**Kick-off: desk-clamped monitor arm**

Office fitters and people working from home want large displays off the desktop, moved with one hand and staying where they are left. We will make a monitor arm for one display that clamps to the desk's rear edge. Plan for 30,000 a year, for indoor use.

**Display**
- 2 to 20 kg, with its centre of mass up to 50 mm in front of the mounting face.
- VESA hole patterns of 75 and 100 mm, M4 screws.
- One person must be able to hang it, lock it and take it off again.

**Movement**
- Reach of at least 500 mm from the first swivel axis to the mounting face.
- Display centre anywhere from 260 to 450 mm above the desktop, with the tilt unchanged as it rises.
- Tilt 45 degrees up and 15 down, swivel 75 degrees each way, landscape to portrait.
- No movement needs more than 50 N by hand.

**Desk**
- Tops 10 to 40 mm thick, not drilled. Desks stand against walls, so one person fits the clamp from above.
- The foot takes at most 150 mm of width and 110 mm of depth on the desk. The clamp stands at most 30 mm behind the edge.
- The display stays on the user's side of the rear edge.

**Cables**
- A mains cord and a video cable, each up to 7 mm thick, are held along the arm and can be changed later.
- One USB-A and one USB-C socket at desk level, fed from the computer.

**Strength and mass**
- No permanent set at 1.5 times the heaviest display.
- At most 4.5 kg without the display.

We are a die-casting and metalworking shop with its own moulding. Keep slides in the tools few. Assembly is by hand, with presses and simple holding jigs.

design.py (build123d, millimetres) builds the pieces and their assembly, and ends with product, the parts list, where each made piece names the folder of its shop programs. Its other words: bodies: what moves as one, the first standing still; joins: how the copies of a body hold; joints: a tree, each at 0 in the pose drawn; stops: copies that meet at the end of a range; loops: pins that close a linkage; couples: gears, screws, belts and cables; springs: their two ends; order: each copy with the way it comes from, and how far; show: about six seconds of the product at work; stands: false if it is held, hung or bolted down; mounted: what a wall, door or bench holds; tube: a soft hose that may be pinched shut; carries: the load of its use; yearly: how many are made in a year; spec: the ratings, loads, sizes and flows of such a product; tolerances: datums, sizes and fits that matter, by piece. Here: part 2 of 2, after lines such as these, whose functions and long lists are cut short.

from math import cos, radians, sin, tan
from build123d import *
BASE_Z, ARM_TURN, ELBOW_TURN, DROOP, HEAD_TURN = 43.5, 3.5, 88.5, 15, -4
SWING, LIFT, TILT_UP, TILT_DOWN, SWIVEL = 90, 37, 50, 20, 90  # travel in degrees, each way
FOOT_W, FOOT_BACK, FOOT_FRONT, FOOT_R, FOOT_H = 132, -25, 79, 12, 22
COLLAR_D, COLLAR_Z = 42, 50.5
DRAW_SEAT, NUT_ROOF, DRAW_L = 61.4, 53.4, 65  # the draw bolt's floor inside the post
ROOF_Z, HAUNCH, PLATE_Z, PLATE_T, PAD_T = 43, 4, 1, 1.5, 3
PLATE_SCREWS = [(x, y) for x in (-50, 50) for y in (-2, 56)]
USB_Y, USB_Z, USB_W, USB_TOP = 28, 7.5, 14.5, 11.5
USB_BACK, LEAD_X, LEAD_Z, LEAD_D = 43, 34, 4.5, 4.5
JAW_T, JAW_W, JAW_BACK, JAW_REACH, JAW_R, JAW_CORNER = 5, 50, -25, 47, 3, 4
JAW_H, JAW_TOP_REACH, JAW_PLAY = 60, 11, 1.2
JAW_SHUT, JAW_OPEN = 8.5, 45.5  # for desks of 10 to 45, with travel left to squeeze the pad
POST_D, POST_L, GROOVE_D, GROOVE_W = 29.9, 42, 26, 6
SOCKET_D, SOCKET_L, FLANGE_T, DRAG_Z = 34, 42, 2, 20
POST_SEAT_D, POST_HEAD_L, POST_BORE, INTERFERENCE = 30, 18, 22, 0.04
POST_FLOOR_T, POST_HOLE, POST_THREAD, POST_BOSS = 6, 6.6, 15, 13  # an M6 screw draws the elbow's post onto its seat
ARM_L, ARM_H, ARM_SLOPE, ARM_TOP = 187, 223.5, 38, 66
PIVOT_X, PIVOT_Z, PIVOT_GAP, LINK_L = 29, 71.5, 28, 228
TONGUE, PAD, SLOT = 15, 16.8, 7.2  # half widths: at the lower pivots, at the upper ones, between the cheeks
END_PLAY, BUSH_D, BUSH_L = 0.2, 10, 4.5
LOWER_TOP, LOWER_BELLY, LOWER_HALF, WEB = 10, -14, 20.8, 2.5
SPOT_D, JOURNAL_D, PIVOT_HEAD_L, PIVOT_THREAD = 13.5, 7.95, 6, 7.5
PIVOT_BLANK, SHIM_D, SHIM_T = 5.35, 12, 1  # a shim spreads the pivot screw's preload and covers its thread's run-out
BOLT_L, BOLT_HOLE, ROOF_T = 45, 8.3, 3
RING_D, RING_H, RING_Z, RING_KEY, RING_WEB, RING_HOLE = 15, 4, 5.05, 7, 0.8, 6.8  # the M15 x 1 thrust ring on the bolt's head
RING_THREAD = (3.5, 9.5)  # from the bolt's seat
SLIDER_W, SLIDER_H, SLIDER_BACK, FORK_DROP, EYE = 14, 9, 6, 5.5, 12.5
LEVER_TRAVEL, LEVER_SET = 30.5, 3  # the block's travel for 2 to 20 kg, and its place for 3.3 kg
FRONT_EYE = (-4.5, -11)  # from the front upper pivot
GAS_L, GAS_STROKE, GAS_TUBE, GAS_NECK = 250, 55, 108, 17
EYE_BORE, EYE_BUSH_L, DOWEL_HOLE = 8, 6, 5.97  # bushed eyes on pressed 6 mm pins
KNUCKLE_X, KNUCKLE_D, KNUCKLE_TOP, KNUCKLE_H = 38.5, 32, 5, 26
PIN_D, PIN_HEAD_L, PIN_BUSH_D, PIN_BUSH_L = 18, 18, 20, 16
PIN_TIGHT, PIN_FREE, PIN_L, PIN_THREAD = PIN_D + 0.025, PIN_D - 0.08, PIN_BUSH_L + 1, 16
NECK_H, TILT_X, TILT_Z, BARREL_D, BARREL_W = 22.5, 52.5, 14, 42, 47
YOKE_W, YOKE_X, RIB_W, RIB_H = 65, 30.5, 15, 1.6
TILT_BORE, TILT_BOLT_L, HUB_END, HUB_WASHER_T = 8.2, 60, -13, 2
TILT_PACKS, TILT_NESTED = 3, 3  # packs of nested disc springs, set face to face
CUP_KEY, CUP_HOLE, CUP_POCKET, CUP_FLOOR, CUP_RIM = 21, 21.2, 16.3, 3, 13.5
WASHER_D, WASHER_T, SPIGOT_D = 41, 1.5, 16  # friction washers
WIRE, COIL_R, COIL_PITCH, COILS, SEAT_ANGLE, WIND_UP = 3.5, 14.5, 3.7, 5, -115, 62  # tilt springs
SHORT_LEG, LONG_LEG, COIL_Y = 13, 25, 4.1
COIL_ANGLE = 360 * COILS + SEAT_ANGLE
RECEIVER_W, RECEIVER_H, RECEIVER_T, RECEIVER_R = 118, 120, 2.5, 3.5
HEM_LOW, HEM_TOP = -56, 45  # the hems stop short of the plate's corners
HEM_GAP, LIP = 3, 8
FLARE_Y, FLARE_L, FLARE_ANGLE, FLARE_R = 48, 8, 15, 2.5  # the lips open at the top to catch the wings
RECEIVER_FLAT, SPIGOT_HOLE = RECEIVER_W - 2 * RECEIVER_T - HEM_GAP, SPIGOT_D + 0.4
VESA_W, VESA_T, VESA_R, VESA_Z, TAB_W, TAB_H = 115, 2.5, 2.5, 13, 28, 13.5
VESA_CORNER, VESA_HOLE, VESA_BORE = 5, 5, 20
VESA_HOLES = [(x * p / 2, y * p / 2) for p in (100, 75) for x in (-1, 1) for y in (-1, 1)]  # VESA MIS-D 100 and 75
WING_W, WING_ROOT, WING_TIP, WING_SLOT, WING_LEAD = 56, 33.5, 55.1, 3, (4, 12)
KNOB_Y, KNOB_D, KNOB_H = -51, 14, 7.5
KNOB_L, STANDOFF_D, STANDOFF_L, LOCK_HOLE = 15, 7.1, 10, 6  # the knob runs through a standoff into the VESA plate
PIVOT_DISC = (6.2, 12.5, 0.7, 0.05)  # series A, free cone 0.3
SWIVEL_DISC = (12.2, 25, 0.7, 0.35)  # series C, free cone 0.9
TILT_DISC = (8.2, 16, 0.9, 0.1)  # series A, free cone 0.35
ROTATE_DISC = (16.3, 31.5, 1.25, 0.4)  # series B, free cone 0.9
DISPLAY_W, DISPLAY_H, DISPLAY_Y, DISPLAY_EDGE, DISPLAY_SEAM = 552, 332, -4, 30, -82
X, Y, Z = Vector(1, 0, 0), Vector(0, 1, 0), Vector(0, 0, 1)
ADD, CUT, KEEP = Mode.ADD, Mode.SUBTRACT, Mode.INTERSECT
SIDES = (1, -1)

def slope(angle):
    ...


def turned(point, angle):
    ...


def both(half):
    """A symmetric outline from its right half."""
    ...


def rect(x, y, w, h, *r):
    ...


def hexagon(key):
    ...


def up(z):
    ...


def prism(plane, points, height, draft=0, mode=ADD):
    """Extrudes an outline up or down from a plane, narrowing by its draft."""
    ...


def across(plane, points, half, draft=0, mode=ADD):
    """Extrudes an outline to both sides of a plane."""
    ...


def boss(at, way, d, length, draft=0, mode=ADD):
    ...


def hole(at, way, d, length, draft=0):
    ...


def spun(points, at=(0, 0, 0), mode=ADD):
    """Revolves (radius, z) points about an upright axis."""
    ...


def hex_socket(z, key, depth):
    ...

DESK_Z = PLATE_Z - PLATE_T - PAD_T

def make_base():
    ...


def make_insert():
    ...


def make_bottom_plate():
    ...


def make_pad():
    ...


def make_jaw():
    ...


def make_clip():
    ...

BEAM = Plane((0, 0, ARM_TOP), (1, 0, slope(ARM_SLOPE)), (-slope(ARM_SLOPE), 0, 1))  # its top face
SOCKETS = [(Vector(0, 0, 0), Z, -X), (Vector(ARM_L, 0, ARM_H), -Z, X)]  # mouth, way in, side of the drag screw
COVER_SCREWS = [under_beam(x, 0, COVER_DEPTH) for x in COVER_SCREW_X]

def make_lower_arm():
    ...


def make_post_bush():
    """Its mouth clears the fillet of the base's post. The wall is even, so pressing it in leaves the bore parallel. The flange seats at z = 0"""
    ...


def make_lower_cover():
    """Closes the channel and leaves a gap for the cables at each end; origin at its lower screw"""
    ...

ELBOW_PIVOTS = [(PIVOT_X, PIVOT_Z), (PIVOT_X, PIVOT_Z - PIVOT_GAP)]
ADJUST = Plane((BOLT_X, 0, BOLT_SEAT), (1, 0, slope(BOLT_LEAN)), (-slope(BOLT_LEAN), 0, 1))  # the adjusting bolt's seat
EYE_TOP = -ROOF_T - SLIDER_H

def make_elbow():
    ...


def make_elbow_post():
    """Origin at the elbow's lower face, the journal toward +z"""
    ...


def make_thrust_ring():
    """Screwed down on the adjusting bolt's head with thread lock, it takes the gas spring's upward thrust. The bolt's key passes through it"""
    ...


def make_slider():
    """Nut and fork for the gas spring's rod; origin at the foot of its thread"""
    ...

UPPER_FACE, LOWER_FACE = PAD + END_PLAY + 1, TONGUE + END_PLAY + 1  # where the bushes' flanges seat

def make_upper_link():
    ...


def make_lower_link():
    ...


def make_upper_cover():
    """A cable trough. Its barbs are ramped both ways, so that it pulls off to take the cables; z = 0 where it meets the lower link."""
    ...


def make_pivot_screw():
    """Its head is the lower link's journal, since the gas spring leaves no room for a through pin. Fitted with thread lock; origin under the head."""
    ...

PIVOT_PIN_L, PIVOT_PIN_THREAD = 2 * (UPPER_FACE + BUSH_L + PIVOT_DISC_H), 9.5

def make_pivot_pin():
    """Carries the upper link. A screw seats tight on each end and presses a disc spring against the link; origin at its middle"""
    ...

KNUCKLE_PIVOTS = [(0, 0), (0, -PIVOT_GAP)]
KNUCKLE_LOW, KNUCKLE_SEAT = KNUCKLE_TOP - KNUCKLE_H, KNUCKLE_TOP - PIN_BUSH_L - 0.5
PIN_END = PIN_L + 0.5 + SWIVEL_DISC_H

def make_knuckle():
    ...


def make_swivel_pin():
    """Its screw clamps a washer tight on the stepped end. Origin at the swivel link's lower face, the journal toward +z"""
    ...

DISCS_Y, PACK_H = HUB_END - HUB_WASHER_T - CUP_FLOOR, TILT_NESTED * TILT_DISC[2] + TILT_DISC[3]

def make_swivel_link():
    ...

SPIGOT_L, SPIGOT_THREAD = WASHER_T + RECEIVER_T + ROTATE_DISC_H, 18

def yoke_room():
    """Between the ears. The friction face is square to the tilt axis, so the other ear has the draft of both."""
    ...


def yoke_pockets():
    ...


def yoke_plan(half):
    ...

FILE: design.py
def yoke_casting():
    r = BARREL_D / 2
    with BuildPart() as yoke:
        prism(Plane((0, YOKE_W / 2 - 3, 0), -X, Y), both([(RIB_W / 2 + 0.5, -r), (RIB_W / 2 + 0.5, RIB_W / 2 + 1, RIB_W / 2)]), RIB_H + 3, 6)
        across(up(0), yoke_plan(YOKE_W / 2 + RIB_H), r + 1, mode=KEEP)
        across(up(0), yoke_plan(YOKE_W / 2), r + 1)
        with BuildPart(mode=KEEP):
            boss((0, -YOKE_W, 0), Y, BARREL_D, 2 * YOKE_W)
            across(Plane.XZ, [(0, -r), (YOKE_X, 0.5 - r, 1), (YOKE_X, r - 0.5, 1), (0, r)], YOKE_W)
        add(yoke_room(), mode=CUT)
        add(yoke_pockets(), mode=CUT)
        boss((YOKE_X, 0, 0), X, SPIGOT_D, SPIGOT_L, 2)  # the receiver turns on it, and the screw clamps a washer tight on its end
        hole((YOKE_X + SPIGOT_L, 0, 0), -X, 6.4, 11, 3)
    return yoke.part


def make_yoke():
    with BuildPart() as yoke:
        add(yoke_casting())
        hole((0, 0, 0), Y, 8, YOKE_W)
        prism(Plane.ZX, hexagon(CUP_HOLE), -YOKE_W, mode=CUT)  # the tilt cup slides in this ear
        hole((BARREL_D / 2 - 1, 0, 0), X, 8, YOKE_X)
    return yoke.part


def make_tilt_cup():
    """Presses a friction washer on the barrel's hub. It is keyed in the yoke, so tilting can't undo the bolt; origin under its disc springs"""
    with BuildPart() as cup:
        prism(up(-CUP_FLOOR), hexagon(CUP_KEY), CUP_FLOOR + CUP_RIM)
        hole((0, 0, 0), Z, CUP_POCKET, CUP_RIM)
        hole((0, 0, 0), -Z, TILT_BORE, CUP_FLOOR)
    return cup.part


def make_friction_washer():
    with BuildPart() as washer:
        boss((0, 0, 0), Z, WASHER_D, WASHER_T)
        hole((0, 0, 0), Z, SPIGOT_D + 0.3, WASHER_T)
    return washer.part


def spring_path(side):
    """From the short leg on the barrel to the long one on the yoke."""
    x, z = turned((COIL_R, 0), SEAT_ANGLE)
    coil = Edge.make_helix(COIL_PITCH, COIL_PITCH * COIL_ANGLE / 360, COIL_R, lefthand=side < 0)
    coil = Plane((0, side * COIL_Y, 0), (x, 0, z), side * Y) * coil
    return [Edge.make_line(coil @ 0 + Vector(-z, 0, x).normalized() * SHORT_LEG, coil @ 0), coil, Edge.make_line(coil @ 1, coil @ 1 - Z * LONG_LEG)]


def make_tilt_spring(side):
    path = spring_path(side)
    with BuildPart() as spring:
        with BuildSketch(Plane(path[0] @ 0, z_dir=path[0] % 0)):
            Circle(WIRE / 2)
        sweep(path=Wire(path), is_frenet=True)
    return spring.part


def make_receiver():
    """z = 0 at its back. The VESA plate's wings slide in its hems."""
    flat, t, lip = RECEIVER_FLAT, RECEIVER_T, RECEIVER_T + HEM_GAP
    tip = [Vector(FLARE_Y, lip) + Vector(turned((FLARE_L, z), FLARE_ANGLE)) for z in (0, t)]
    flare = [(HEM_TOP, lip), (FLARE_Y, lip, FLARE_R + t), *[(p.X, p.Y) for p in tip], (FLARE_Y - t * slope(FLARE_ANGLE / 2), lip + t, FLARE_R), (HEM_TOP, lip + t)]
    with BuildPart() as receiver:
        with BuildSketch(Plane.XZ.offset(-HEM_TOP)), Locations((0, t + HEM_GAP / 2)):
            SlotCenterToCenter(flat, 2 * t + HEM_GAP)
            SlotCenterToCenter(flat, HEM_GAP, mode=CUT)
            Rectangle(flat - 2 * LIP, 2 * t, align=(Align.CENTER, Align.MIN), mode=CUT)
        extrude(amount=HEM_TOP - HEM_LOW)
        for s in SIDES:
            across(Plane.YZ.offset(s * (flat - LIP) / 2), flare, LIP / 2)
        prism(up(0), rect(0, 0, flat, RECEIVER_H, RECEIVER_R), t)
        hole((0, 0, 0), Z, SPIGOT_HOLE, t)
        hole((0, KNOB_Y, 0), Z, STANDOFF_D, t)
    return receiver.part


WING_STEP = VESA_Z - RECEIVER_T - HEM_GAP + VESA_T
WING_CUT = WING_ROOT - 5


def make_vesa_plate():
    """z = 0 at its back. It hangs by its top tab; the knob's tip locks it, also upside down."""
    half, t, r = VESA_W / 2, VESA_T, VESA_R
    e = t * slope(22.5)
    wing = [(WING_CUT, 0), (WING_ROOT, 0, r), (WING_ROOT + WING_STEP, -WING_STEP, r + t), (WING_TIP, -WING_STEP),
            (WING_TIP, t - WING_STEP), (WING_ROOT + WING_STEP + e, t - WING_STEP, r), (WING_ROOT + e, t, r + t), (WING_CUT, t)]
    tab = [(half, 0), (half + r, 0, r - 0.001), (half + r, -TAB_H), (half + r + t, -TAB_H), (half + r + t, t, r + t - 0.001), (half, t)]
    with BuildPart() as plate:
        prism(up(0), rect(0, 0, VESA_W, VESA_W, VESA_CORNER), t)
        for s in SIDES:
            prism(up(0), rect(s * (WING_CUT + 20), 0, 40, WING_W + 2 * WING_SLOT), t, mode=CUT)
            across(Plane.XZ, [(s * x, *rest) for x, *rest in wing], WING_W / 2)
            lead = [(WING_TIP - WING_LEAD[0], -WING_W / 2), (WING_TIP, -WING_W / 2), (WING_TIP, WING_LEAD[1] - WING_W / 2)]  # finds the hem
            prism(up(-WING_STEP), [(s * x, y) for x, y in lead], t, mode=CUT)
        across(Plane.YZ, tab, TAB_W / 2)
        for x, y, d in [(*p, VESA_HOLE) for p in VESA_HOLES] + [(0, KNOB_Y, LOCK_HOLE), (0, 0, VESA_BORE)]:
            hole((x, y, 0), Z, d, t)
    return plate.part


# ---------------------------------------------------------------- bought parts
HEADS = {("low", 8): (13, 5, 5), ("cap", 6): (10, 6, 5), ("cap", 8): (13, 8, 6), ("button", 4): (7.6, 2.2, 2.5), ("button", 8): (14, 4.4, 5)}


def shank(d, length):
    spun([(0, 0), (d / 2, 0), (d / 2, 0.1 * d - length), (0.4 * d, -length), (0, -length)])


def make_screw(kind, d, length):
    wide, high, key = HEADS[kind, d]
    r = wide / 2
    with BuildPart() as screw:
        shank(d, length)
        spun([(0, 0), (r, 0), (r, high, 0.1 * d), (0, high)] if kind != "button" else [(0, 0), (r, 0), (r, 0.15 * high), (0.75 * r, 0.75 * high, 0.6 * r), (0.42 * r, high), (0, high)])
        hex_socket(high, key, 0.55 * high)
    return screw.part


def make_lock_nut():
    with BuildPart() as nut:
        prism(up(0), hexagon(13), 6.8)
        boss((0, 0, 6.8), Z, 12.2, 2.4, 20)
        hole((0, 0, 0), Z, 8, 10)
    return nut.part


def make_knob():
    r = KNOB_D / 2
    with BuildPart() as knob:
        shank(5, KNOB_L)
        spun([(0, 0), (r, 0), (r - 0.3, KNOB_H, 1.5), (r - 2.3, KNOB_H), (r - 2.8, KNOB_H - 0.6), (0, KNOB_H - 0.2)])
    return knob.part


def make_drag_screw():
    with BuildPart() as screw:
        spun([(1.2, 1.2), (2, 1.2), (2.5, 1.7), (2.5, 9.5), (2, 10), (0, 10), (0, 2.3), (1.2, 2.3)])
        hex_socket(10, 2.5, 3)
    return screw.part


def make_pin(d, length):
    with BuildPart() as pin:
        Cylinder(d / 2, length, align=(Align.CENTER, Align.CENTER, Align.MIN))
        chamfer(pin.edges().filter_by(GeomType.CIRCLE), 0.1 * d)
    return pin.part


def make_ring(bore, outside, t, cone=0):
    """A washer, a sleeve or, with a cone, a disc spring."""
    with BuildPart() as ring:
        spun([(outside / 2, 0), (outside / 2, t), (bore / 2, t + cone), (bore / 2, cone)])
    return ring.part


def make_bush(bore, outside, length, flange, t):
    """The flange seats at z = 0, the body goes down."""
    a, b = bore / 2, outside / 2
    with BuildPart() as bush:
        spun([(a, t, t), (flange / 2, t), (flange / 2, 0), (b, 0), (b, 0.8 - length), (b - 0.45, -length), (a, -length)])
    return bush.part


def gas_eye(thick):
    with BuildPart() as eye:
        across(Plane.XZ, [(0, -4.5), (GAS_NECK, -4.5), (GAS_NECK, 4.5), (0, 4.5)], thick / 2)
        boss((0, -thick / 2, 0), Y, 13, thick)
        hole((0, -thick / 2, 0), Y, EYE_BORE, thick)
    return eye.part


def make_gas_tube():
    end = GAS_NECK + GAS_TUBE
    with BuildPart() as tube:
        spun([(0, GAS_NECK), (11, GAS_NECK, 4), (11, end - 15), (10.4, end - 14), (11, end - 13), (11, end, 2), (5.1, end), (5.1, GAS_NECK + 4), (0, GAS_NECK + 4)])
        add(Rot(0, -90, 0) * gas_eye(SLIDER_W))
    return tube.part


def make_gas_rod():
    with BuildPart() as rod:
        boss((0, 0, GAS_NECK), Z, 10, GAS_L - GAS_STROKE - 2 * GAS_NECK - 5)
        add(Rot(0, -90, 0) * gas_eye(EYE_BUSH_L))
    return rod.part


USB_OPENINGS = {"A": (12.5, 5.1, 0.3), "C": (8.3, 2.6, 1.25)}  # USB Type-A and Type-C receptacles


def usb_mouth(kind, grow, depth, mode=ADD):
    w, h, r = USB_OPENINGS[kind]
    prism(Plane((FOOT_W / 2 - 0.4, 0, USB_Z), -Y, -X), rect(0, 0, w + 2 * grow, h + 2 * grow, r + grow), depth, mode=mode)


def make_usb_lead(kind, side):
    """The moulded socket, facing +x. Its lead runs on to the computer, but is drawn only to the foot's back"""
    with BuildPart() as lead:
        prism(up(PLATE_Z), rect(USB_BACK + 9.5, 0, 18.8, 18.2, 1), USB_TOP - PLATE_Z - 0.1)
        prism(up(PLATE_Z), rect(FOOT_W / 2 - 3.4, 0, 6, USB_W), USB_TOP - PLATE_Z - 0.1)
        prism(up(0.3), rect(FOOT_W / 2 - 1.7, 0, 2.6, USB_W), PLATE_Z)
        usb_mouth(kind, 0.5, 10, CUT)
        with BuildLine() as path:
            FilletPolyline((USB_BACK + 1, 0, LEAD_Z), (LEAD_X, 0, LEAD_Z), (LEAD_X, side * (FOOT_BACK + 1 - USB_Y), LEAD_Z), radius=9)
        with BuildSketch(Plane(path.line @ 0, z_dir=X)):
            Circle(LEAD_D / 2)
        sweep()
    return lead.part


def make_usb_shell(kind):
    with BuildPart() as shell:
        usb_mouth(kind, 0.5, 10)
        usb_mouth(kind, 0, 10, CUT)
    return shell.part


def make_usb_tongue(kind):
    w, t, z = {"A": (11.1, 1.8, 1.2), "C": (6.7, 0.7, 0)}[kind]
    with BuildPart() as tongue:
        across(up(USB_Z + z), rect(FOOT_W / 2 - 5.7, 0, 9.4, w), t / 2)
    return tongue.part


def make_display():
    with BuildPart() as display:
        for z, w, h, r in ((-2.5, 200, 160, 30), (6, 430, 270, 30), (DISPLAY_EDGE, DISPLAY_W, DISPLAY_H, 5)):
            with BuildSketch(up(z)), Locations((0, DISPLAY_Y)):
                RectangleRounded(w, h, r)
        loft()
        prism(up(-5), rect(0, DISPLAY_SEAM - 60, 600, 120), 40, mode=CUT)
        prism(up(0), rect(0, 0, 127, 129), -5, mode=CUT)  # recess
        prism(up(0), rect(0, -73, 22, 11), -5, mode=CUT)
        prism(up(0), rect(0, -73, 19, 8), -2.5)  # release button
        with BuildSketch(up(18)), Locations((0, 138)), GridLocations(5, 0, 84, 1):
            Rectangle(4, 5)
        extrude(amount=-18, mode=CUT)  # vent
        for x, y in VESA_HOLES[:4]:
            hole((x, y, 0), Z, 7, 8)
    return display.part


def make_display_frame():
    low = DISPLAY_Y - DISPLAY_H / 2
    with BuildPart() as frame:
        prism(up(DISPLAY_EDGE), rect(0, DISPLAY_Y, DISPLAY_W, DISPLAY_H, 5), 10)
        prism(Plane((0, DISPLAY_SEAM, 0), X, -Y), both([(DISPLAY_W / 2, DISPLAY_EDGE), (DISPLAY_W / 2 - 4, 24), (180, 14), (178, 7), (90, -2, 800)]), DISPLAY_SEAM - low)
        prism(up(20), rect(190, -98, 4, 9), -10, mode=CUT)  # lock slot
        prism(up(16), rect(9 - DISPLAY_W / 2, -128, 22, 46, 2), 13)  # side ports
    return frame.part


# ---------------------------------------------------------------- places
BASE = Pos(0, 0, BASE_Z)
ARM = BASE * Pos(0, 0, COLLAR_Z + FLANGE_T) * Rot(0, 0, ARM_TURN)
ELBOW = ARM * Pos(ARM_L, 0, ARM_H + FLANGE_T) * Rot(0, 0, ELBOW_TURN)
UPPER, LOWER = (ELBOW * Pos(x, 0, z) * Rot(0, DROOP, 0) for x, z in ELBOW_PIVOTS)
KNUCKLE = UPPER * Pos(LINK_L, 0, 0) * Rot(0, -DROOP, 0)
NECK = KNUCKLE * Pos(KNUCKLE_X, 0, KNUCKLE_TOP + 1) * Rot(0, 0, HEAD_TURN)
TILT = NECK * Pos(TILT_X, 0, TILT_Z)
RECEIVER = TILT * Plane((YOKE_X + WASHER_T, 0, 0), Y, X).location
VESA = RECEIVER * Pos(0, 0, VESA_Z)
FLIP, ALONG_Y = Rot(180, 0, 0), Rot(-90, 0, 0)


def at(place, *point):
    return tuple((place * Pos(*point or (0, 0, 0))).position)


def way(place, direction):
    return tuple(Vector(at(place, *direction)) - place.position)


def facing(place, point, direction):
    return place * Plane(point, z_dir=direction).location

BOLT = ELBOW * ADJUST.location
SLIDER = BOLT * Pos(0, 0, EYE_TOP - LEVER_SET)
REAR_EYE_AT, FRONT_EYE_AT = Vector(at(SLIDER, EYE, 0, 0)), Vector(at(KNUCKLE, FRONT_EYE[0], 0, FRONT_EYE[1]))
GAS = FRONT_EYE_AT - REAR_EYE_AT
ROD, TUBE = (Plane(p, Vector(way(ELBOW, Y)).cross(d), d).location for p, d in ((REAR_EYE_AT, GAS), (FRONT_EYE_AT, -GAS)))

DESK = BASE_Z + DESK_Z - JAW_T

if __name__ == "__main__":
    small_screw, big_screw, pivot_screw = make_screw("button", 4, 8), make_screw("button", 8, 16), make_pivot_screw()
    post_bush, post_sleeve = make_post_bush(), make_ring(30, SOCKET_D + 0.07, 15)  # oversize until pressed in
    link_bush, friction_washer = make_bush(8, BUSH_D, BUSH_L, 15, 1), make_friction_washer()
    drag_screw, drag_tip, shim = make_drag_screw(), Solid.make_cylinder(1.2, 2.3), make_ring(6.05, SHIM_D, SHIM_T)
    big_washer, tilt_disc, pivot_pin, eye_bush = make_ring(8.4, 24, 2), make_ring(*TILT_DISC), make_pivot_pin(), make_ring(6.03, EYE_BORE, EYE_BUSH_L)
    pivots = [(x, s) for x in (0, LINK_L) for s in SIDES]
    sockets = [facing(ARM, mouth, -d) for mouth, d, _ in SOCKETS]
    drags = [facing(ARM, mouth + d * DRAG_Z + side * GROOVE_D / 2, side) for mouth, d, side in SOCKETS]
    eyes = [facing(ROD, (0, -EYE_BUSH_L / 2, 0), Y), *[facing(TUBE, (0, s * SLIDER_W / 2, 0), -s * Y) for s in SIDES]]
    shoulders = [NECK * FLIP * Pos(0, 0, PIN_END), TILT * Plane((YOKE_X + SPIGOT_L, 0, 0), Y, X).location]
    packs = [facing(TILT, (0, DISCS_Y - (k + k % 2) * PACK_H, 0), -Y * (-1) ** k) for k in range(TILT_PACKS)]  # every second one is turned over
    usb_a, usb_c = BASE * Pos(0, USB_Y) * Rot(0, 0, 180), BASE * Pos(0, USB_Y)
    assembly = Compound(children=[
        BASE * make_base(),  # Base-1
        BASE * make_insert(),  # Top insert-1
        BASE * make_clip(),  # Cable clip-1
        BASE * Pos(0, 0, PLATE_Z - PLATE_T) * make_bottom_plate(),  # Bottom plate-1
        *[BASE * Pos(x, y, PLATE_Z - PLATE_T) * FLIP * small_screw for x, y in PLATE_SCREWS],  # Plate screw
        BASE * Pos(0, 0, DESK_Z) * make_pad(),  # Desk pad-1
        usb_a * make_usb_lead("A", -1),  # USB-A lead-1
        usb_a * make_usb_shell("A"),  # USB-A shell-1
        usb_a * make_usb_tongue("A"),  # USB-A tongue-1
        usb_c * make_usb_lead("C", 1),  # USB-C lead-1
        usb_c * make_usb_shell("C"),  # USB-C shell-1
        usb_c * make_usb_tongue("C"),  # USB-C tongue-1
        Location() * make_jaw(),  # Clamp jaw-1
        BASE * Pos(0, 0, DRAW_SEAT) * make_ring(8.4, 16, 1.6),  # Draw washer-1
        BASE * Pos(0, 0, DRAW_SEAT + 1.6) * make_screw("cap", 8, DRAW_L),  # Draw bolt-1
        BASE * Pos(0, 0, NUT_ROOF - 0.2) * FLIP * make_lock_nut(),  # Draw nut-1
        ARM * make_lower_arm(),  # Lower arm-1
        *[place * post_bush for place in sockets],  # Post bush
        *[place * Pos(0, 0, -SOCKET_L + 1.5) * post_sleeve for place in sockets],  # Post sleeve
        *[place * drag_screw for place in drags],  # Drag screw
        *[place * drag_tip for place in drags],  # Drag tip
        ARM * Plane(COVER_SCREWS[0], BEAM.x_dir, BEAM.z_dir).location * make_lower_cover(),  # Lower cover-1
        *[facing(ARM, p - BEAM.z_dir * 2, -BEAM.z_dir) * small_screw for p in COVER_SCREWS],  # Cover screw
        ELBOW * make_elbow(),  # Elbow-1
        ELBOW * FLIP * make_elbow_post(),  # Elbow post-1
        ELBOW * Pos(0, 0, POST_HEAD_L - POST_FLOOR_T) * FLIP * make_screw("cap", 6, 20),  # Post screw-1
        BOLT * make_screw("low", 8, BOLT_L),  # Adjusting bolt-1
        BOLT * Pos(0, 0, RING_Z) * make_thrust_ring(),  # Thrust ring-1
        SLIDER * make_slider(),  # Adjusting block-1
        SLIDER * Pos(EYE, -SLIDER_W / 2, 0) * ALONG_Y * make_pin(6, SLIDER_W),  # Rear spring pin-1
        ROD * make_gas_rod(),  # Gas spring rod-1
        TUBE * make_gas_tube(),  # Gas spring tube-1
        *[place * eye_bush for place in eyes],  # Eye bush
        KNUCKLE * Pos(FRONT_EYE[0], -TONGUE, FRONT_EYE[1]) * ALONG_Y * make_pin(6, 2 * TONGUE),  # Front spring pin-1
        UPPER * make_upper_link(),  # Upper link-1
        LOWER * make_lower_link(),  # Lower link-1
        LOWER * Pos(0, 0, LOWER_BELLY) * make_upper_cover(),  # Upper cover-1
        *[facing(link, (x, s * face, 0), -s * Y) * link_bush for link, face in ((UPPER, UPPER_FACE), (LOWER, LOWER_FACE)) for x, s in pivots],  # Pivot bush
        *[facing(LOWER, (x, s * TONGUE, 0), -s * Y) * shim for x, s in pivots],  # Pivot shim
        *[facing(LOWER, (x, s * TONGUE, 0), s * Y) * pivot_screw for x, s in pivots],  # Pivot screw
        *[facing(UPPER, (x, 0, 0), Y) * pivot_pin for x in (0, LINK_L)],  # Pivot pin
        *[facing(UPPER, (x, s * (UPPER_FACE + BUSH_L), 0), s * Y) * make_ring(*PIVOT_DISC) for x, s in pivots],  # Pivot disc spring
        *[facing(UPPER, (x, s * PIVOT_PIN_L / 2, 0), s * Y) * small_screw for x, s in pivots],  # Pin screw
        KNUCKLE * make_knuckle(),  # Knuckle-1
        KNUCKLE * Pos(KNUCKLE_X, 0, KNUCKLE_TOP) * make_bush(PIN_D, PIN_BUSH_D, PIN_BUSH_L, 26, 1),  # Swivel bush-1
        NECK * make_swivel_link(),  # Swivel link-1
        NECK * FLIP * make_swivel_pin(),  # Swivel pin-1
        KNUCKLE * Pos(KNUCKLE_X, 0, KNUCKLE_SEAT) * FLIP * make_ring(*SWIVEL_DISC),  # Swivel disc spring-1
        RECEIVER * Pos(0, 0, RECEIVER_T) * make_ring(*ROTATE_DISC),  # Rotation disc spring-1
        *[place * big_washer for place in shoulders],  # Large washer
        *[place * Pos(0, 0, 2) * big_screw for place in shoulders],  # Friction screw
        TILT * make_yoke(),  # Tilt yoke-1
        TILT * make_tilt_spring(1),  # Left tilt spring-1
        TILT * make_tilt_spring(-1),  # Right tilt spring-1
        *[place * friction_washer for place in (facing(TILT, (0, BARREL_W / 2, 0), Y), RECEIVER * FLIP)],  # Friction washer
        facing(TILT, (0, HUB_END, 0), -Y) * make_ring(8.4, 24, HUB_WASHER_T),  # Hub washer-1
        TILT * Plane((0, DISCS_Y, 0), Z, -Y).location * make_tilt_cup(),  # Tilt cup-1
        *[pack * Pos(0, 0, k * TILT_DISC[2]) * tilt_disc for n, pack in enumerate(packs) for k in range(TILT_NESTED)[::(-1) ** n]],  # Tilt disc spring
        facing(TILT, (0, DISCS_Y - TILT_PACKS * PACK_H, 0), -Y) * make_screw("cap", 8, TILT_BOLT_L),  # Tilt bolt-1
        RECEIVER * make_receiver(),  # Receiver-1
        RECEIVER * Pos(0, KNOB_Y) * make_ring(5, STANDOFF_D, STANDOFF_L),  # Standoff-1
        RECEIVER * Pos(0, KNOB_Y) * FLIP * make_knob(),  # Lock knob-1
        VESA * make_vesa_plate(),  # VESA plate-1
        *[VESA * Pos(x, y) * FLIP * small_screw for x, y in VESA_HOLES[:4]],  # Display screw
        *[VESA * Pos(x, y, VESA_T) * make_ring(4, 7, 8) for x, y in VESA_HOLES[:4]],  # Display nut
        VESA * Pos(0, 0, VESA_T) * make_display(),  # Display-1
        VESA * Pos(0, 0, VESA_T) * make_display_frame(),  # Display frame-1
    ])


def copies(name, *numbers):
    return [f"{name}-{n}" for n in numbers]


def ones(*names):
    return [f"{name}-1" for name in names]


def made(name, material, finish):
    return {"folder": name.lower().replace(" ", "_"), "material": material, "finish": finish, "threads": THREADS.get(name, [])}


def unit(name, material, finish, grams, **more):
    return {"bought": name, "material": material, "finish": finish, "grams": grams, **more}


def thread(d, pitch, a, b, male=True):
    return {"male": male, "d": d, "pitch": pitch, "from": a, "to": b}


def m8(name, length, grams, plain=0):
    return unit(name, "alloy steel 10.9", "blackened steel", grams, threads=[thread(8, 1.25, [0, 0, -plain], [0, 0, -length])])


def joint(name, kind, on, moves, place, axis, *span, **more):
    return {"name": name, "type": kind, "on": on, "moves": moves, "at": at(place), "axis": way(place, axis), **({"range": span} if span else {}), **more}


def put(names, place=BASE, side=None, travel=0):
    return {"put": names, **({"from": way(place, side), "travel": travel} if travel else {})}


def both_sides(name):
    return [put(copies(name, n, n + 2), ELBOW, s * Y, 18) for n, s in ((1, 1), (2, -1))]


PAINT, PLASTIC, BEARING = "#3d3d3f paint", "#323234 plastic", "filled pa6 with solid lubricant"
COMPOSITE = "mild steel strip with sintered bronze and PTFE lining", "tin-plated steel"
DISC_STEEL = "spring steel 51CrV4", "phosphated, dark grey"
GAS_SPRING = f"monitor-arm gas spring 10/22, made to order: stroke {GAS_STROKE}, length {GAS_L}, 1250 N, eyes bored {EYE_BORE} H7"
DRAG = "set screw with nylon tip M5 x 10, socket 2.5"
DISPLAY = "24 inch display with VESA 100 holes"
EYE_LOW, EYE_HIGH, M8_TURN = LEVER_SET - LEVER_TRAVEL, LEVER_SET, 1.25 / 360
PIVOT_PARTS = ("Pivot shim", "Pivot screw", "Pivot disc spring", "Pin screw")
TILT_STACK = ["Tilt cup-1", *copies("Tilt disc spring", *range(1, TILT_PACKS * TILT_NESTED + 1))]
SWING_ENDS = [90 - ARM_TURN - SWING, 90 - ARM_TURN + SWING]
USB = {k: ones(f"USB-{k} lead", f"USB-{k} shell", f"USB-{k} tongue") for k in "AC"}
THREADS = {
    "Clamp jaw": [thread(8, 1.25, [0, 0, JAW_H - JAW_T], [0, 0, JAW_H], False)],
    "Thrust ring": [thread(RING_D, 1, [0, 0, 0], [0, 0, RING_H])],
    "Pivot screw": [thread(6, 1, [0, 0, -SHIM_T], [0, 0, -PIVOT_THREAD])],
    **{name: [thread(6, 1, [x, s * (SLOT + 1), z], [x, s * (TONGUE - SHIM_T), z], False) for s in SIDES] for name, (x, z) in (("Elbow", ELBOW_PIVOTS[1]), ("Knuckle", KNUCKLE_PIVOTS[1]))},
}
THREADS["Elbow"].append(thread(RING_D, 1, *[tuple(ADJUST.from_local_coords((0, 0, z))) for z in RING_THREAD], False))
LEAD = "USB-{} extension lead, 5 Gbps, 1.8 m, with moulded socket"

product = {
    "name": "Gas-spring monitor arm with desk clamp",
    "yearly": 30000,
    "pieces": {
        **{name: made(name, material, finish) for name, material, finish in [
            *[(n, "aluminium A380", PAINT) for n in ("Base", "Lower arm", "Elbow", "Upper link", "Lower link", "Knuckle", "Swivel link", "Tilt yoke")],
            *[(n, "ABS", PLASTIC) for n in ("Cable clip", "Lower cover", "Upper cover")],
            ("Top insert", "TPE", "#858587 plastic"), ("Friction washer", "PA6-GF30", "black plastic"), ("Post bush", "acetal (POM)", "black plastic"),
            ("Clamp jaw", "steel C45", PAINT), ("Receiver", "steel DC01", PAINT), ("VESA plate", "mild steel S235", PAINT),
            ("Bottom plate", "galvanised steel DX51D", "zinc steel"), ("Desk pad", "rubber EPDM", "black rubber"),
            ("Elbow post", "steel C45", "zinc steel"), ("Pivot pin", "steel C45", "zinc steel"), ("Swivel pin", "free-cutting steel 11SMnPb30", "zinc steel"),
            ("Pivot screw", "bolt steel 23MnB4", "zinc steel"), ("Thrust ring", "cold-heading steel C10C", "blackened steel"),
            ("Adjusting block", "sintered steel", "blackened steel"), ("Tilt cup", "sintered steel", "blackened steel"),
            ("Left tilt spring", "spring steel", "bright steel"), ("Right tilt spring", "spring steel", "bright steel"),
        ]},
        **{n: {"bought": "ISO7380 M4x8"} for n in ("Plate screw", "Cover screw", "Display screw")},
        "Pin screw": unit("button head screw ISO 7380 M4 x 8, with thread lock", "steel 10.9", "zinc steel", 1.1, threads=[thread(4, 0.7, [0, 0, 0], [0, 0, -8])]),
        "Post screw": unit("socket cap screw ISO 4762 M6 x 20, with thread lock", "alloy steel 12.9", "blackened steel", 6.5, threads=[thread(6, 1, [0, 0, 0], [0, 0, -20])]),
        "Friction screw": m8("button head screw ISO 7380 M8 x 16, with thread lock", 16, 9),
        "Draw bolt": m8(f"socket cap screw DIN 912 M8 x {DRAW_L}, fully threaded", DRAW_L, 29),
        "Adjusting bolt": m8(f"low head cap screw DIN 7984 M8 x {BOLT_L}, fully threaded", BOLT_L, 20),
        "Tilt bolt": m8(f"socket cap screw ISO 4762 M8 x {TILT_BOLT_L}, with nylon locking patch", TILT_BOLT_L, 29, plain=32),
        "Draw nut": {"bought": "ISO7040 M8"},
        "Draw washer": {"bought": "ISO7089 M8"},
        "Lock knob": unit(f"thumb screw M5 x {KNOB_L} with plastic head {KNOB_D} x {KNOB_H}", "steel 8.8", PLASTIC, 3.5, threads=[thread(5, 0.8, [0, 0, 0], [0, 0, -KNOB_L])]),
        "Standoff": {"bought": f"STANDOFF M5x{STANDOFF_L}"},
        "Rear spring pin": unit("hardened dowel pin 6 h6 x 14, steel", "hardened steel, 60 HRC", "ground steel", 3.1),
        "Front spring pin": unit("hardened dowel pin 6 h6 x 30, steel", "hardened steel, 60 HRC", "ground steel", 6.7),
        "Pivot shim": unit("shim ring 6 x 12 x 1, steel, DIN 988", "steel strip, cold rolled", "blackened steel", 0.7),
        "Large washer": unit("large or penny washer ISO7093 M8, 24 x 2, zinc steel", "mild steel", "zinc steel", 6.2),
        "Hub washer": unit("plastic washer M8, 8.4 x 24 x 2, wide, nylon", "pa66", "white nylon", 0.9),
        "Pivot disc spring": unit("disc spring DIN 2093 A, 12.5 x 6.2 x 0.7, fitted at 720 N", *DISC_STEEL, 0.51),
        "Swivel disc spring": unit("disc spring DIN 2093 C, 25 x 12.2 x 0.7, fitted at 560 N", *DISC_STEEL, 2.05),
        "Tilt disc spring": unit("disc spring DIN 2093 A, 16 x 8.2 x 0.9, fitted at 970 N", *DISC_STEEL, 1.05),
        "Rotation disc spring": unit("disc spring DIN 2093 B, 31.5 x 16.3 x 1.25, fitted at 1530 N", *DISC_STEEL, 5.6),
        "Drag screw": unit(DRAG, "steel, 45H", "zinc steel", 1, threads=[thread(5, 0.8, [0, 0, 1.2], [0, 0, 10])]),
        "Drag tip": unit(DRAG, "pa66", "white nylon", 0.02),
        "Post sleeve": unit("plain sleeve bush 30 x 34 x 15, plastic", BEARING, "black plastic", 4.4),
        "Pivot bush": unit("flanged wrapped bronze bush 8 x 10 x 5.5, flange 15, greased", "phosphor bronze CuSn8", "bronze", 2.1),
        "Swivel bush": unit("flanged composite bush 18 x 20 x 17, flange 26", *COMPOSITE, 9.24),
        "Eye bush": unit("wrapped composite bush 6 x 8 x 6", *COMPOSITE, 0.99),
        "Gas spring tube": unit(GAS_SPRING, "mild steel S235", "black paint", 125),
        "Gas spring rod": unit(GAS_SPRING, "steel C35", "chrome", 105),
        **{f"USB-{k} lead": unit(LEAD.format(k), "pvc, with a copper cable", "black plastic", 8) for k in "AC"},
        **{f"USB-{k} shell": unit(LEAD.format(k), "stainless steel 304", "nickel", 1) for k in "AC"},
        **{f"USB-{k} tongue": unit(LEAD.format(k), "pbt", colour, 0.3) for k, colour in (("A", "#1565c0 plastic"), ("C", "black plastic"))},
        "Display": unit(DISPLAY, "ABS", "#b9b9bb plastic", 1100, prop=True),
        "Display nut": unit(DISPLAY, "brass", "brass", 1.8, threads=[thread(4, 0.7, [0, 0, 0], [0, 0, 8], False)]),  # belongs to the display, not to the arm
        "Display frame": unit(DISPLAY, "ABS", "#48484a plastic", 2200, prop=True),
    },
    "bodies": {
        "base": ones("Base"),
        "jaw": ones("Clamp jaw"),
        "draw bolt": ones("Draw bolt", "Draw nut"),
        "lower arm": ones("Lower arm", "Lower cover") + [c for n in ("Post bush", "Post sleeve", "Drag screw", "Drag tip", "Cover screw") for c in copies(n, 1, 2)],
        # The pivot pins, disc springs and friction washers float; each is listed with one of its neighbours
        "elbow": ones("Elbow", "Elbow post", "Post screw", "Thrust ring", "Pivot pin") + [c for n in PIVOT_PARTS for c in copies(n, 1, 2)],
        "adjusting bolt": ones("Adjusting bolt"),
        "block": ones("Adjusting block", "Rear spring pin"),
        "rod": ones("Gas spring rod", "Eye bush"),
        "tube": ones("Gas spring tube") + copies("Eye bush", 2, 3),
        "upper link": ones("Upper link") + copies("Pivot bush", 1, 2, 3, 4),
        "lower link": ones("Lower link", "Upper cover") + copies("Pivot bush", 5, 6, 7, 8),
        "knuckle": ones("Knuckle", "Swivel bush", "Swivel disc spring", "Front spring pin") + ["Pivot pin-2"] + [c for n in PIVOT_PARTS for c in copies(n, 3, 4)],
        "neck": ones("Swivel link", "Swivel pin", "Large washer", "Friction screw", "Left tilt spring", "Right tilt spring", "Friction washer", "Hub washer"),
        "yoke": ones("Tilt yoke", "Tilt bolt") + TILT_STACK + [f"{n}-2" for n in ("Friction washer", "Large washer", "Friction screw")],
        "receiver": ones("Receiver", "Standoff", "Rotation disc spring"),
        "knob": ones("Lock knob"),
        "display": ones("VESA plate", "Display", "Display frame") + copies("Display nut", 1, 2, 3, 4) + copies("Display screw", 1, 2, 3, 4),
    },
    "joins": [
        ["Top insert-1", "Base-1", "press"], ["Cable clip-1", "Base-1", "snap"], ["Desk pad-1", "Bottom plate-1", "glue"],
        *[[c, "Lower arm-1", "press"] for c in copies("Post bush", 1, 2) + copies("Post sleeve", 1, 2)],
        ["Elbow post-1", "Elbow-1", "press"], ["Rear spring pin-1", "Adjusting block-1", "press"],
        ["Eye bush-1", "Gas spring rod-1", "press"], *[[c, "Gas spring tube-1", "press"] for c in copies("Eye bush", 2, 3)],
        *[[f"Pivot bush-{n}", "Upper link-1" if n < 5 else "Lower link-1", "press"] for n in range(1, 9)],
        ["Upper cover-1", "Lower link-1", "snap"], ["Front spring pin-1", "Knuckle-1", "press"], ["Swivel bush-1", "Knuckle-1", "press"],
        ["Swivel pin-1", "Swivel link-1", "press"], ["Standoff-1", "Receiver-1", "press"],
        ["Thrust ring-1", "Elbow-1", "glue"],  # thread lock, which cures with the bolt just free to turn
    ],

    "joints": [
        joint("draw", "hinge", "base", "draw bolt", BASE, -Z, (DESK - JAW_OPEN) / M8_TURN, (DESK - JAW_SHUT) / M8_TURN),
        joint("clamp", "slide", "base", "jaw", BASE, Z, DESK - JAW_OPEN, DESK - JAW_SHUT),
        joint("swing", "hinge", "base", "lower arm", ARM, Z, *SWING_ENDS, holds_by=ones("Drag tip", "Base")),
        joint("fold", "hinge", "lower arm", "elbow", ELBOW, Z, holds_by=["Drag tip-2", "Elbow post-1"]),
        # The gas spring carries the weight; the eight loaded bushes and the disc springs' drag hold what is left over
        joint("lift", "hinge", "elbow", "upper link", UPPER, -Y, DROOP - LIFT, DROOP + LIFT, holds_by=ones("Pivot disc spring", "Upper link")),
        joint("level", "hinge", "upper link", "knuckle", KNUCKLE, Y),
        joint("follow", "hinge", "elbow", "lower link", LOWER, -Y),
        joint("adjust", "hinge", "elbow", "adjusting bolt", BOLT, -Z, EYE_LOW / M8_TURN, EYE_HIGH / M8_TURN),
        joint("lever", "slide", "elbow", "block", SLIDER, Z, EYE_LOW, EYE_HIGH),
        joint("spring eye", "hinge", "block", "rod", ROD, Y),
        joint("stroke", "slide", "rod", "tube", ROD, Z, GAS_L - GAS_STROKE - GAS.length, GAS_L - GAS.length),
        # Nothing locks the swivel: the lift only takes the display clear of the lower arm
        joint("swivel", "hinge", "knuckle", "neck", NECK, Z, -SWIVEL - HEAD_TURN, SWIVEL - HEAD_TURN, after={"lift": 35}, holds_by=ones("Large washer", "Swivel disc spring")),
        joint("tilt", "hinge", "neck", "yoke", TILT, -Y, -TILT_DOWN, TILT_UP, holds_by=ones("Friction washer", "Tilt yoke")),  # the hub washer holds a third
        joint("rotate", "hinge", "yoke", "receiver", RECEIVER, Z, holds_by=["Friction washer-2", "Receiver-1"]),
        joint("lock", "screw", "receiver", "knob", RECEIVER * Pos(0, KNOB_Y), -Z, 0, KNOB_L / 0.8 * 360, pitch=0.8, comes_out=True),
        joint("release", "slide", "receiver", "display", RECEIVER, Y, 0, 130, after={"lock": 1800}, comes_out=True, holds_by="hand"),
    ],
    "loops": [
        {"between": ["lower link", "knuckle"], "at": at(LOWER, LINK_L, 0, 0), "axis": way(LOWER, Y)},
        {"between": ["tube", "knuckle"], "at": at(TUBE), "axis": way(KNUCKLE, Y)},
    ],
    "couples": [
        {"follows": "clamp", "drive": "draw", "ratio": M8_TURN, "between": ones("Clamp jaw", "Draw bolt")},
        {"follows": "lever", "drive": "adjust", "ratio": M8_TURN, "between": ones("Adjusting block", "Adjusting bolt")},
    ],
    "stops": [{"joint": j, "at": end, "between": ones(a, b)} for j, ends, a, b in [
        ("clamp", [DESK - JAW_OPEN], "Clamp jaw", "Bottom plate"), ("clamp", [DESK - JAW_SHUT], "Clamp jaw", "Base"),
        ("swing", SWING_ENDS, "Lower arm", "Base"), ("lift", [DROOP - LIFT, DROOP + LIFT], "Upper link", "Lower link"), ("lever", [EYE_LOW, EYE_HIGH], "Adjusting block", "Elbow"),
        ("swivel", [-SWIVEL - HEAD_TURN, SWIVEL - HEAD_TURN], "Swivel link", "Knuckle"), ("tilt", [-TILT_DOWN, TILT_UP], "Tilt yoke", "Swivel link"),
        ("lock", [0], "Lock knob", "Receiver"), ("release", [0], "VESA plate", "Receiver"),
    ] for end in ends],
    "springs": [{"copy": f"{name} tilt spring-1", "from": ["neck", at(TILT, *spring_path(s)[0] @ 0)], "to": ["yoke", at(TILT, *spring_path(s)[2] @ 1)]} for name, s in (("Left", 1), ("Right", -1))],
    "order": [
        put(ones("Base")),
        put(USB["A"], BASE, -Z, 20),
        put(USB["C"], BASE, -Z, 20),
        put(ones("Draw washer"), BASE, Z, 50),
        put(ones("Draw bolt"), BASE, Z, 100),
        put(ones("Draw nut"), BASE, -Z, 60),
        put(ones("Clamp jaw"), BASE, -Z, 25),
        {"put": ones("Bottom plate"), "path": [[0, 0, -5], [0, 110, 0]]},
        put(copies("Plate screw", 1, 2, 3, 4), BASE, -Z, 12),
        {"put": ones("Desk pad"), "path": [[0, 0, -5], [0, 110, 0]]},
        put(ones("Top insert"), BASE, Z, 10),
        put(ones("Cable clip"), BASE, Z, 50),
        {"group": "lower arm", "steps": [
            put(ones("Lower arm")),
            *[put([f"{name}-{n}"], ARM, side, 45) for n, side in ((1, -Z), (2, Z)) for name in ("Post sleeve", "Post bush")],
            put(ones("Lower cover"), ARM, -BEAM.z_dir, 15),
            put(copies("Cover screw", 1, 2), ARM, -BEAM.z_dir, 15),
        ]},
        put(["@lower arm"], ARM, Z, 50),
        put(ones("Drag screw", "Drag tip"), ARM, -X, 12),
        {"group": "gas spring", "steps": [
            put(ones("Gas spring rod", "Gas spring tube")),
            put(copies("Eye bush", 1, 2), ELBOW, Y, 10),
            put(["Eye bush-3"], ELBOW, -Y, 10),
            put(ones("Adjusting block"), BOLT, -X, 20),
            put(ones("Rear spring pin"), ELBOW, Y, 16),
        ]},
        {"group": "lower link", "steps": [put(ones("Lower link")), *[put(copies("Pivot bush", n, n + 2), LOWER, -s * Y, 8) for n, s in ((5, 1), (6, -1))]]},
        {"group": "upper link", "steps": [put(ones("Upper link")), *[put(copies("Pivot bush", n, n + 2), UPPER, -s * Y, 8) for n, s in ((1, 1), (2, -1))]]},
        {"group": "receiver", "steps": [put(ones("Receiver")), put(ones("Standoff"), RECEIVER, -Z, 15)]},
        {"group": "barrel", "steps": [
            put(ones("Swivel link")),
            put(ones("Swivel pin"), NECK, -Z, 25),
            put(ones("Left tilt spring"), TILT, Y, 25),
            put(ones("Right tilt spring"), TILT, -Y, 25),
            put(ones("Friction washer"), TILT, Y, 5),
            put(ones("Hub washer"), TILT, -Y, 15),
            put(ones("Tilt yoke"), TILT, X, 50),  # a jig winds the springs up first
            *[put([c], TILT, -Y, 25) for c in TILT_STACK],
            put(ones("Tilt bolt"), TILT, -Y, 70),
            *[put([c], RECEIVER, Z, 25) for c in ("Friction washer-2", "@receiver", "Rotation disc spring-1", "Large washer-2", "Friction screw-2")],
        ]},
        {"group": "upper arm", "steps": [
            put(ones("Elbow")),
            put(ones("Elbow post"), ELBOW, -Z, 25),
            put(ones("Post screw"), ELBOW, -Z, 80),
            put(["@gas spring"], ELBOW, X, 45),
            put(ones("Adjusting bolt"), BOLT, Z, 75),
            put(ones("Thrust ring"), BOLT, Z, 25),
            put(ones("Knuckle"), KNUCKLE, X, 25),
            put(ones("Front spring pin"), KNUCKLE, Y, 35),
            put(ones("Swivel bush"), KNUCKLE, Z, 20),
            *both_sides("Pivot shim"),  # from here a jig holds the gas spring compressed until both links are pinned
            put(["@lower link"], ELBOW, -Z, 70),
            *both_sides("Pivot screw"),
            put(["@upper link"], ELBOW, Z, 70),
            put(copies("Pivot pin", 1, 2), ELBOW, Y, 55),
            *both_sides("Pivot disc spring"),
            *both_sides("Pin screw"),
            put(ones("Upper cover"), LOWER, -Z, 12),
            put(["@barrel"], NECK, Z, 30),
            *[put([c], NECK, -Z, 25) for c in ones("Swivel disc spring", "Large washer", "Friction screw")],
        ]},
        put(["@upper arm"], ELBOW, Z, 50),
        put(["Drag screw-2", "Drag tip-2"], ARM, X, 12),
        {"group": "display", "steps": [put(ones("Display", "Display frame") + copies("Display nut", 1, 2, 3, 4)), put(ones("VESA plate"), VESA, -Z, 15), put(copies("Display screw", 1, 2, 3, 4), VESA, -Z, 12)]},
        put(["@display"], VESA, Y, 240),
        put(ones("Lock knob"), RECEIVER, -Z, 20),
    ],
    "show": [
        {"move": {"lift": DROOP + LIFT}, "seconds": 1.3},
        {"move": {"tilt": 30}, "seconds": 0.7},
        {"move": {"tilt": 0, "rotate": 90}, "seconds": 1.2},
        {"move": {"rotate": 0, "swing": 35, "fold": -45, "swivel": 10}, "seconds": 1.4},
        {"move": {"lift": 0, "swing": 0, "fold": 0, "swivel": 0}, "seconds": 1.4},
    ],
    "tolerances": {name: {"features": [{"at": [d / 2, 0, z], "size": fit}]} for name, d, z, fit in [  # this press fit carries the display
        ("Swivel link", PIN_D, PIN_HEAD_L / 2, "H6"), ("Swivel pin", PIN_TIGHT, -PIN_HEAD_L / 2, "js6"),
    ]},
    "carries": [{"on": ones("VESA plate"), "newtons": 200}],
    "stands": False,
    "mounted": ones("Desk pad"),  # the desk is squeezed between this pad and the jaw
    "spec": {"mates": [["VESA plate-1", "VESA 100"], ["VESA plate-1", "VESA 75"]]},
}
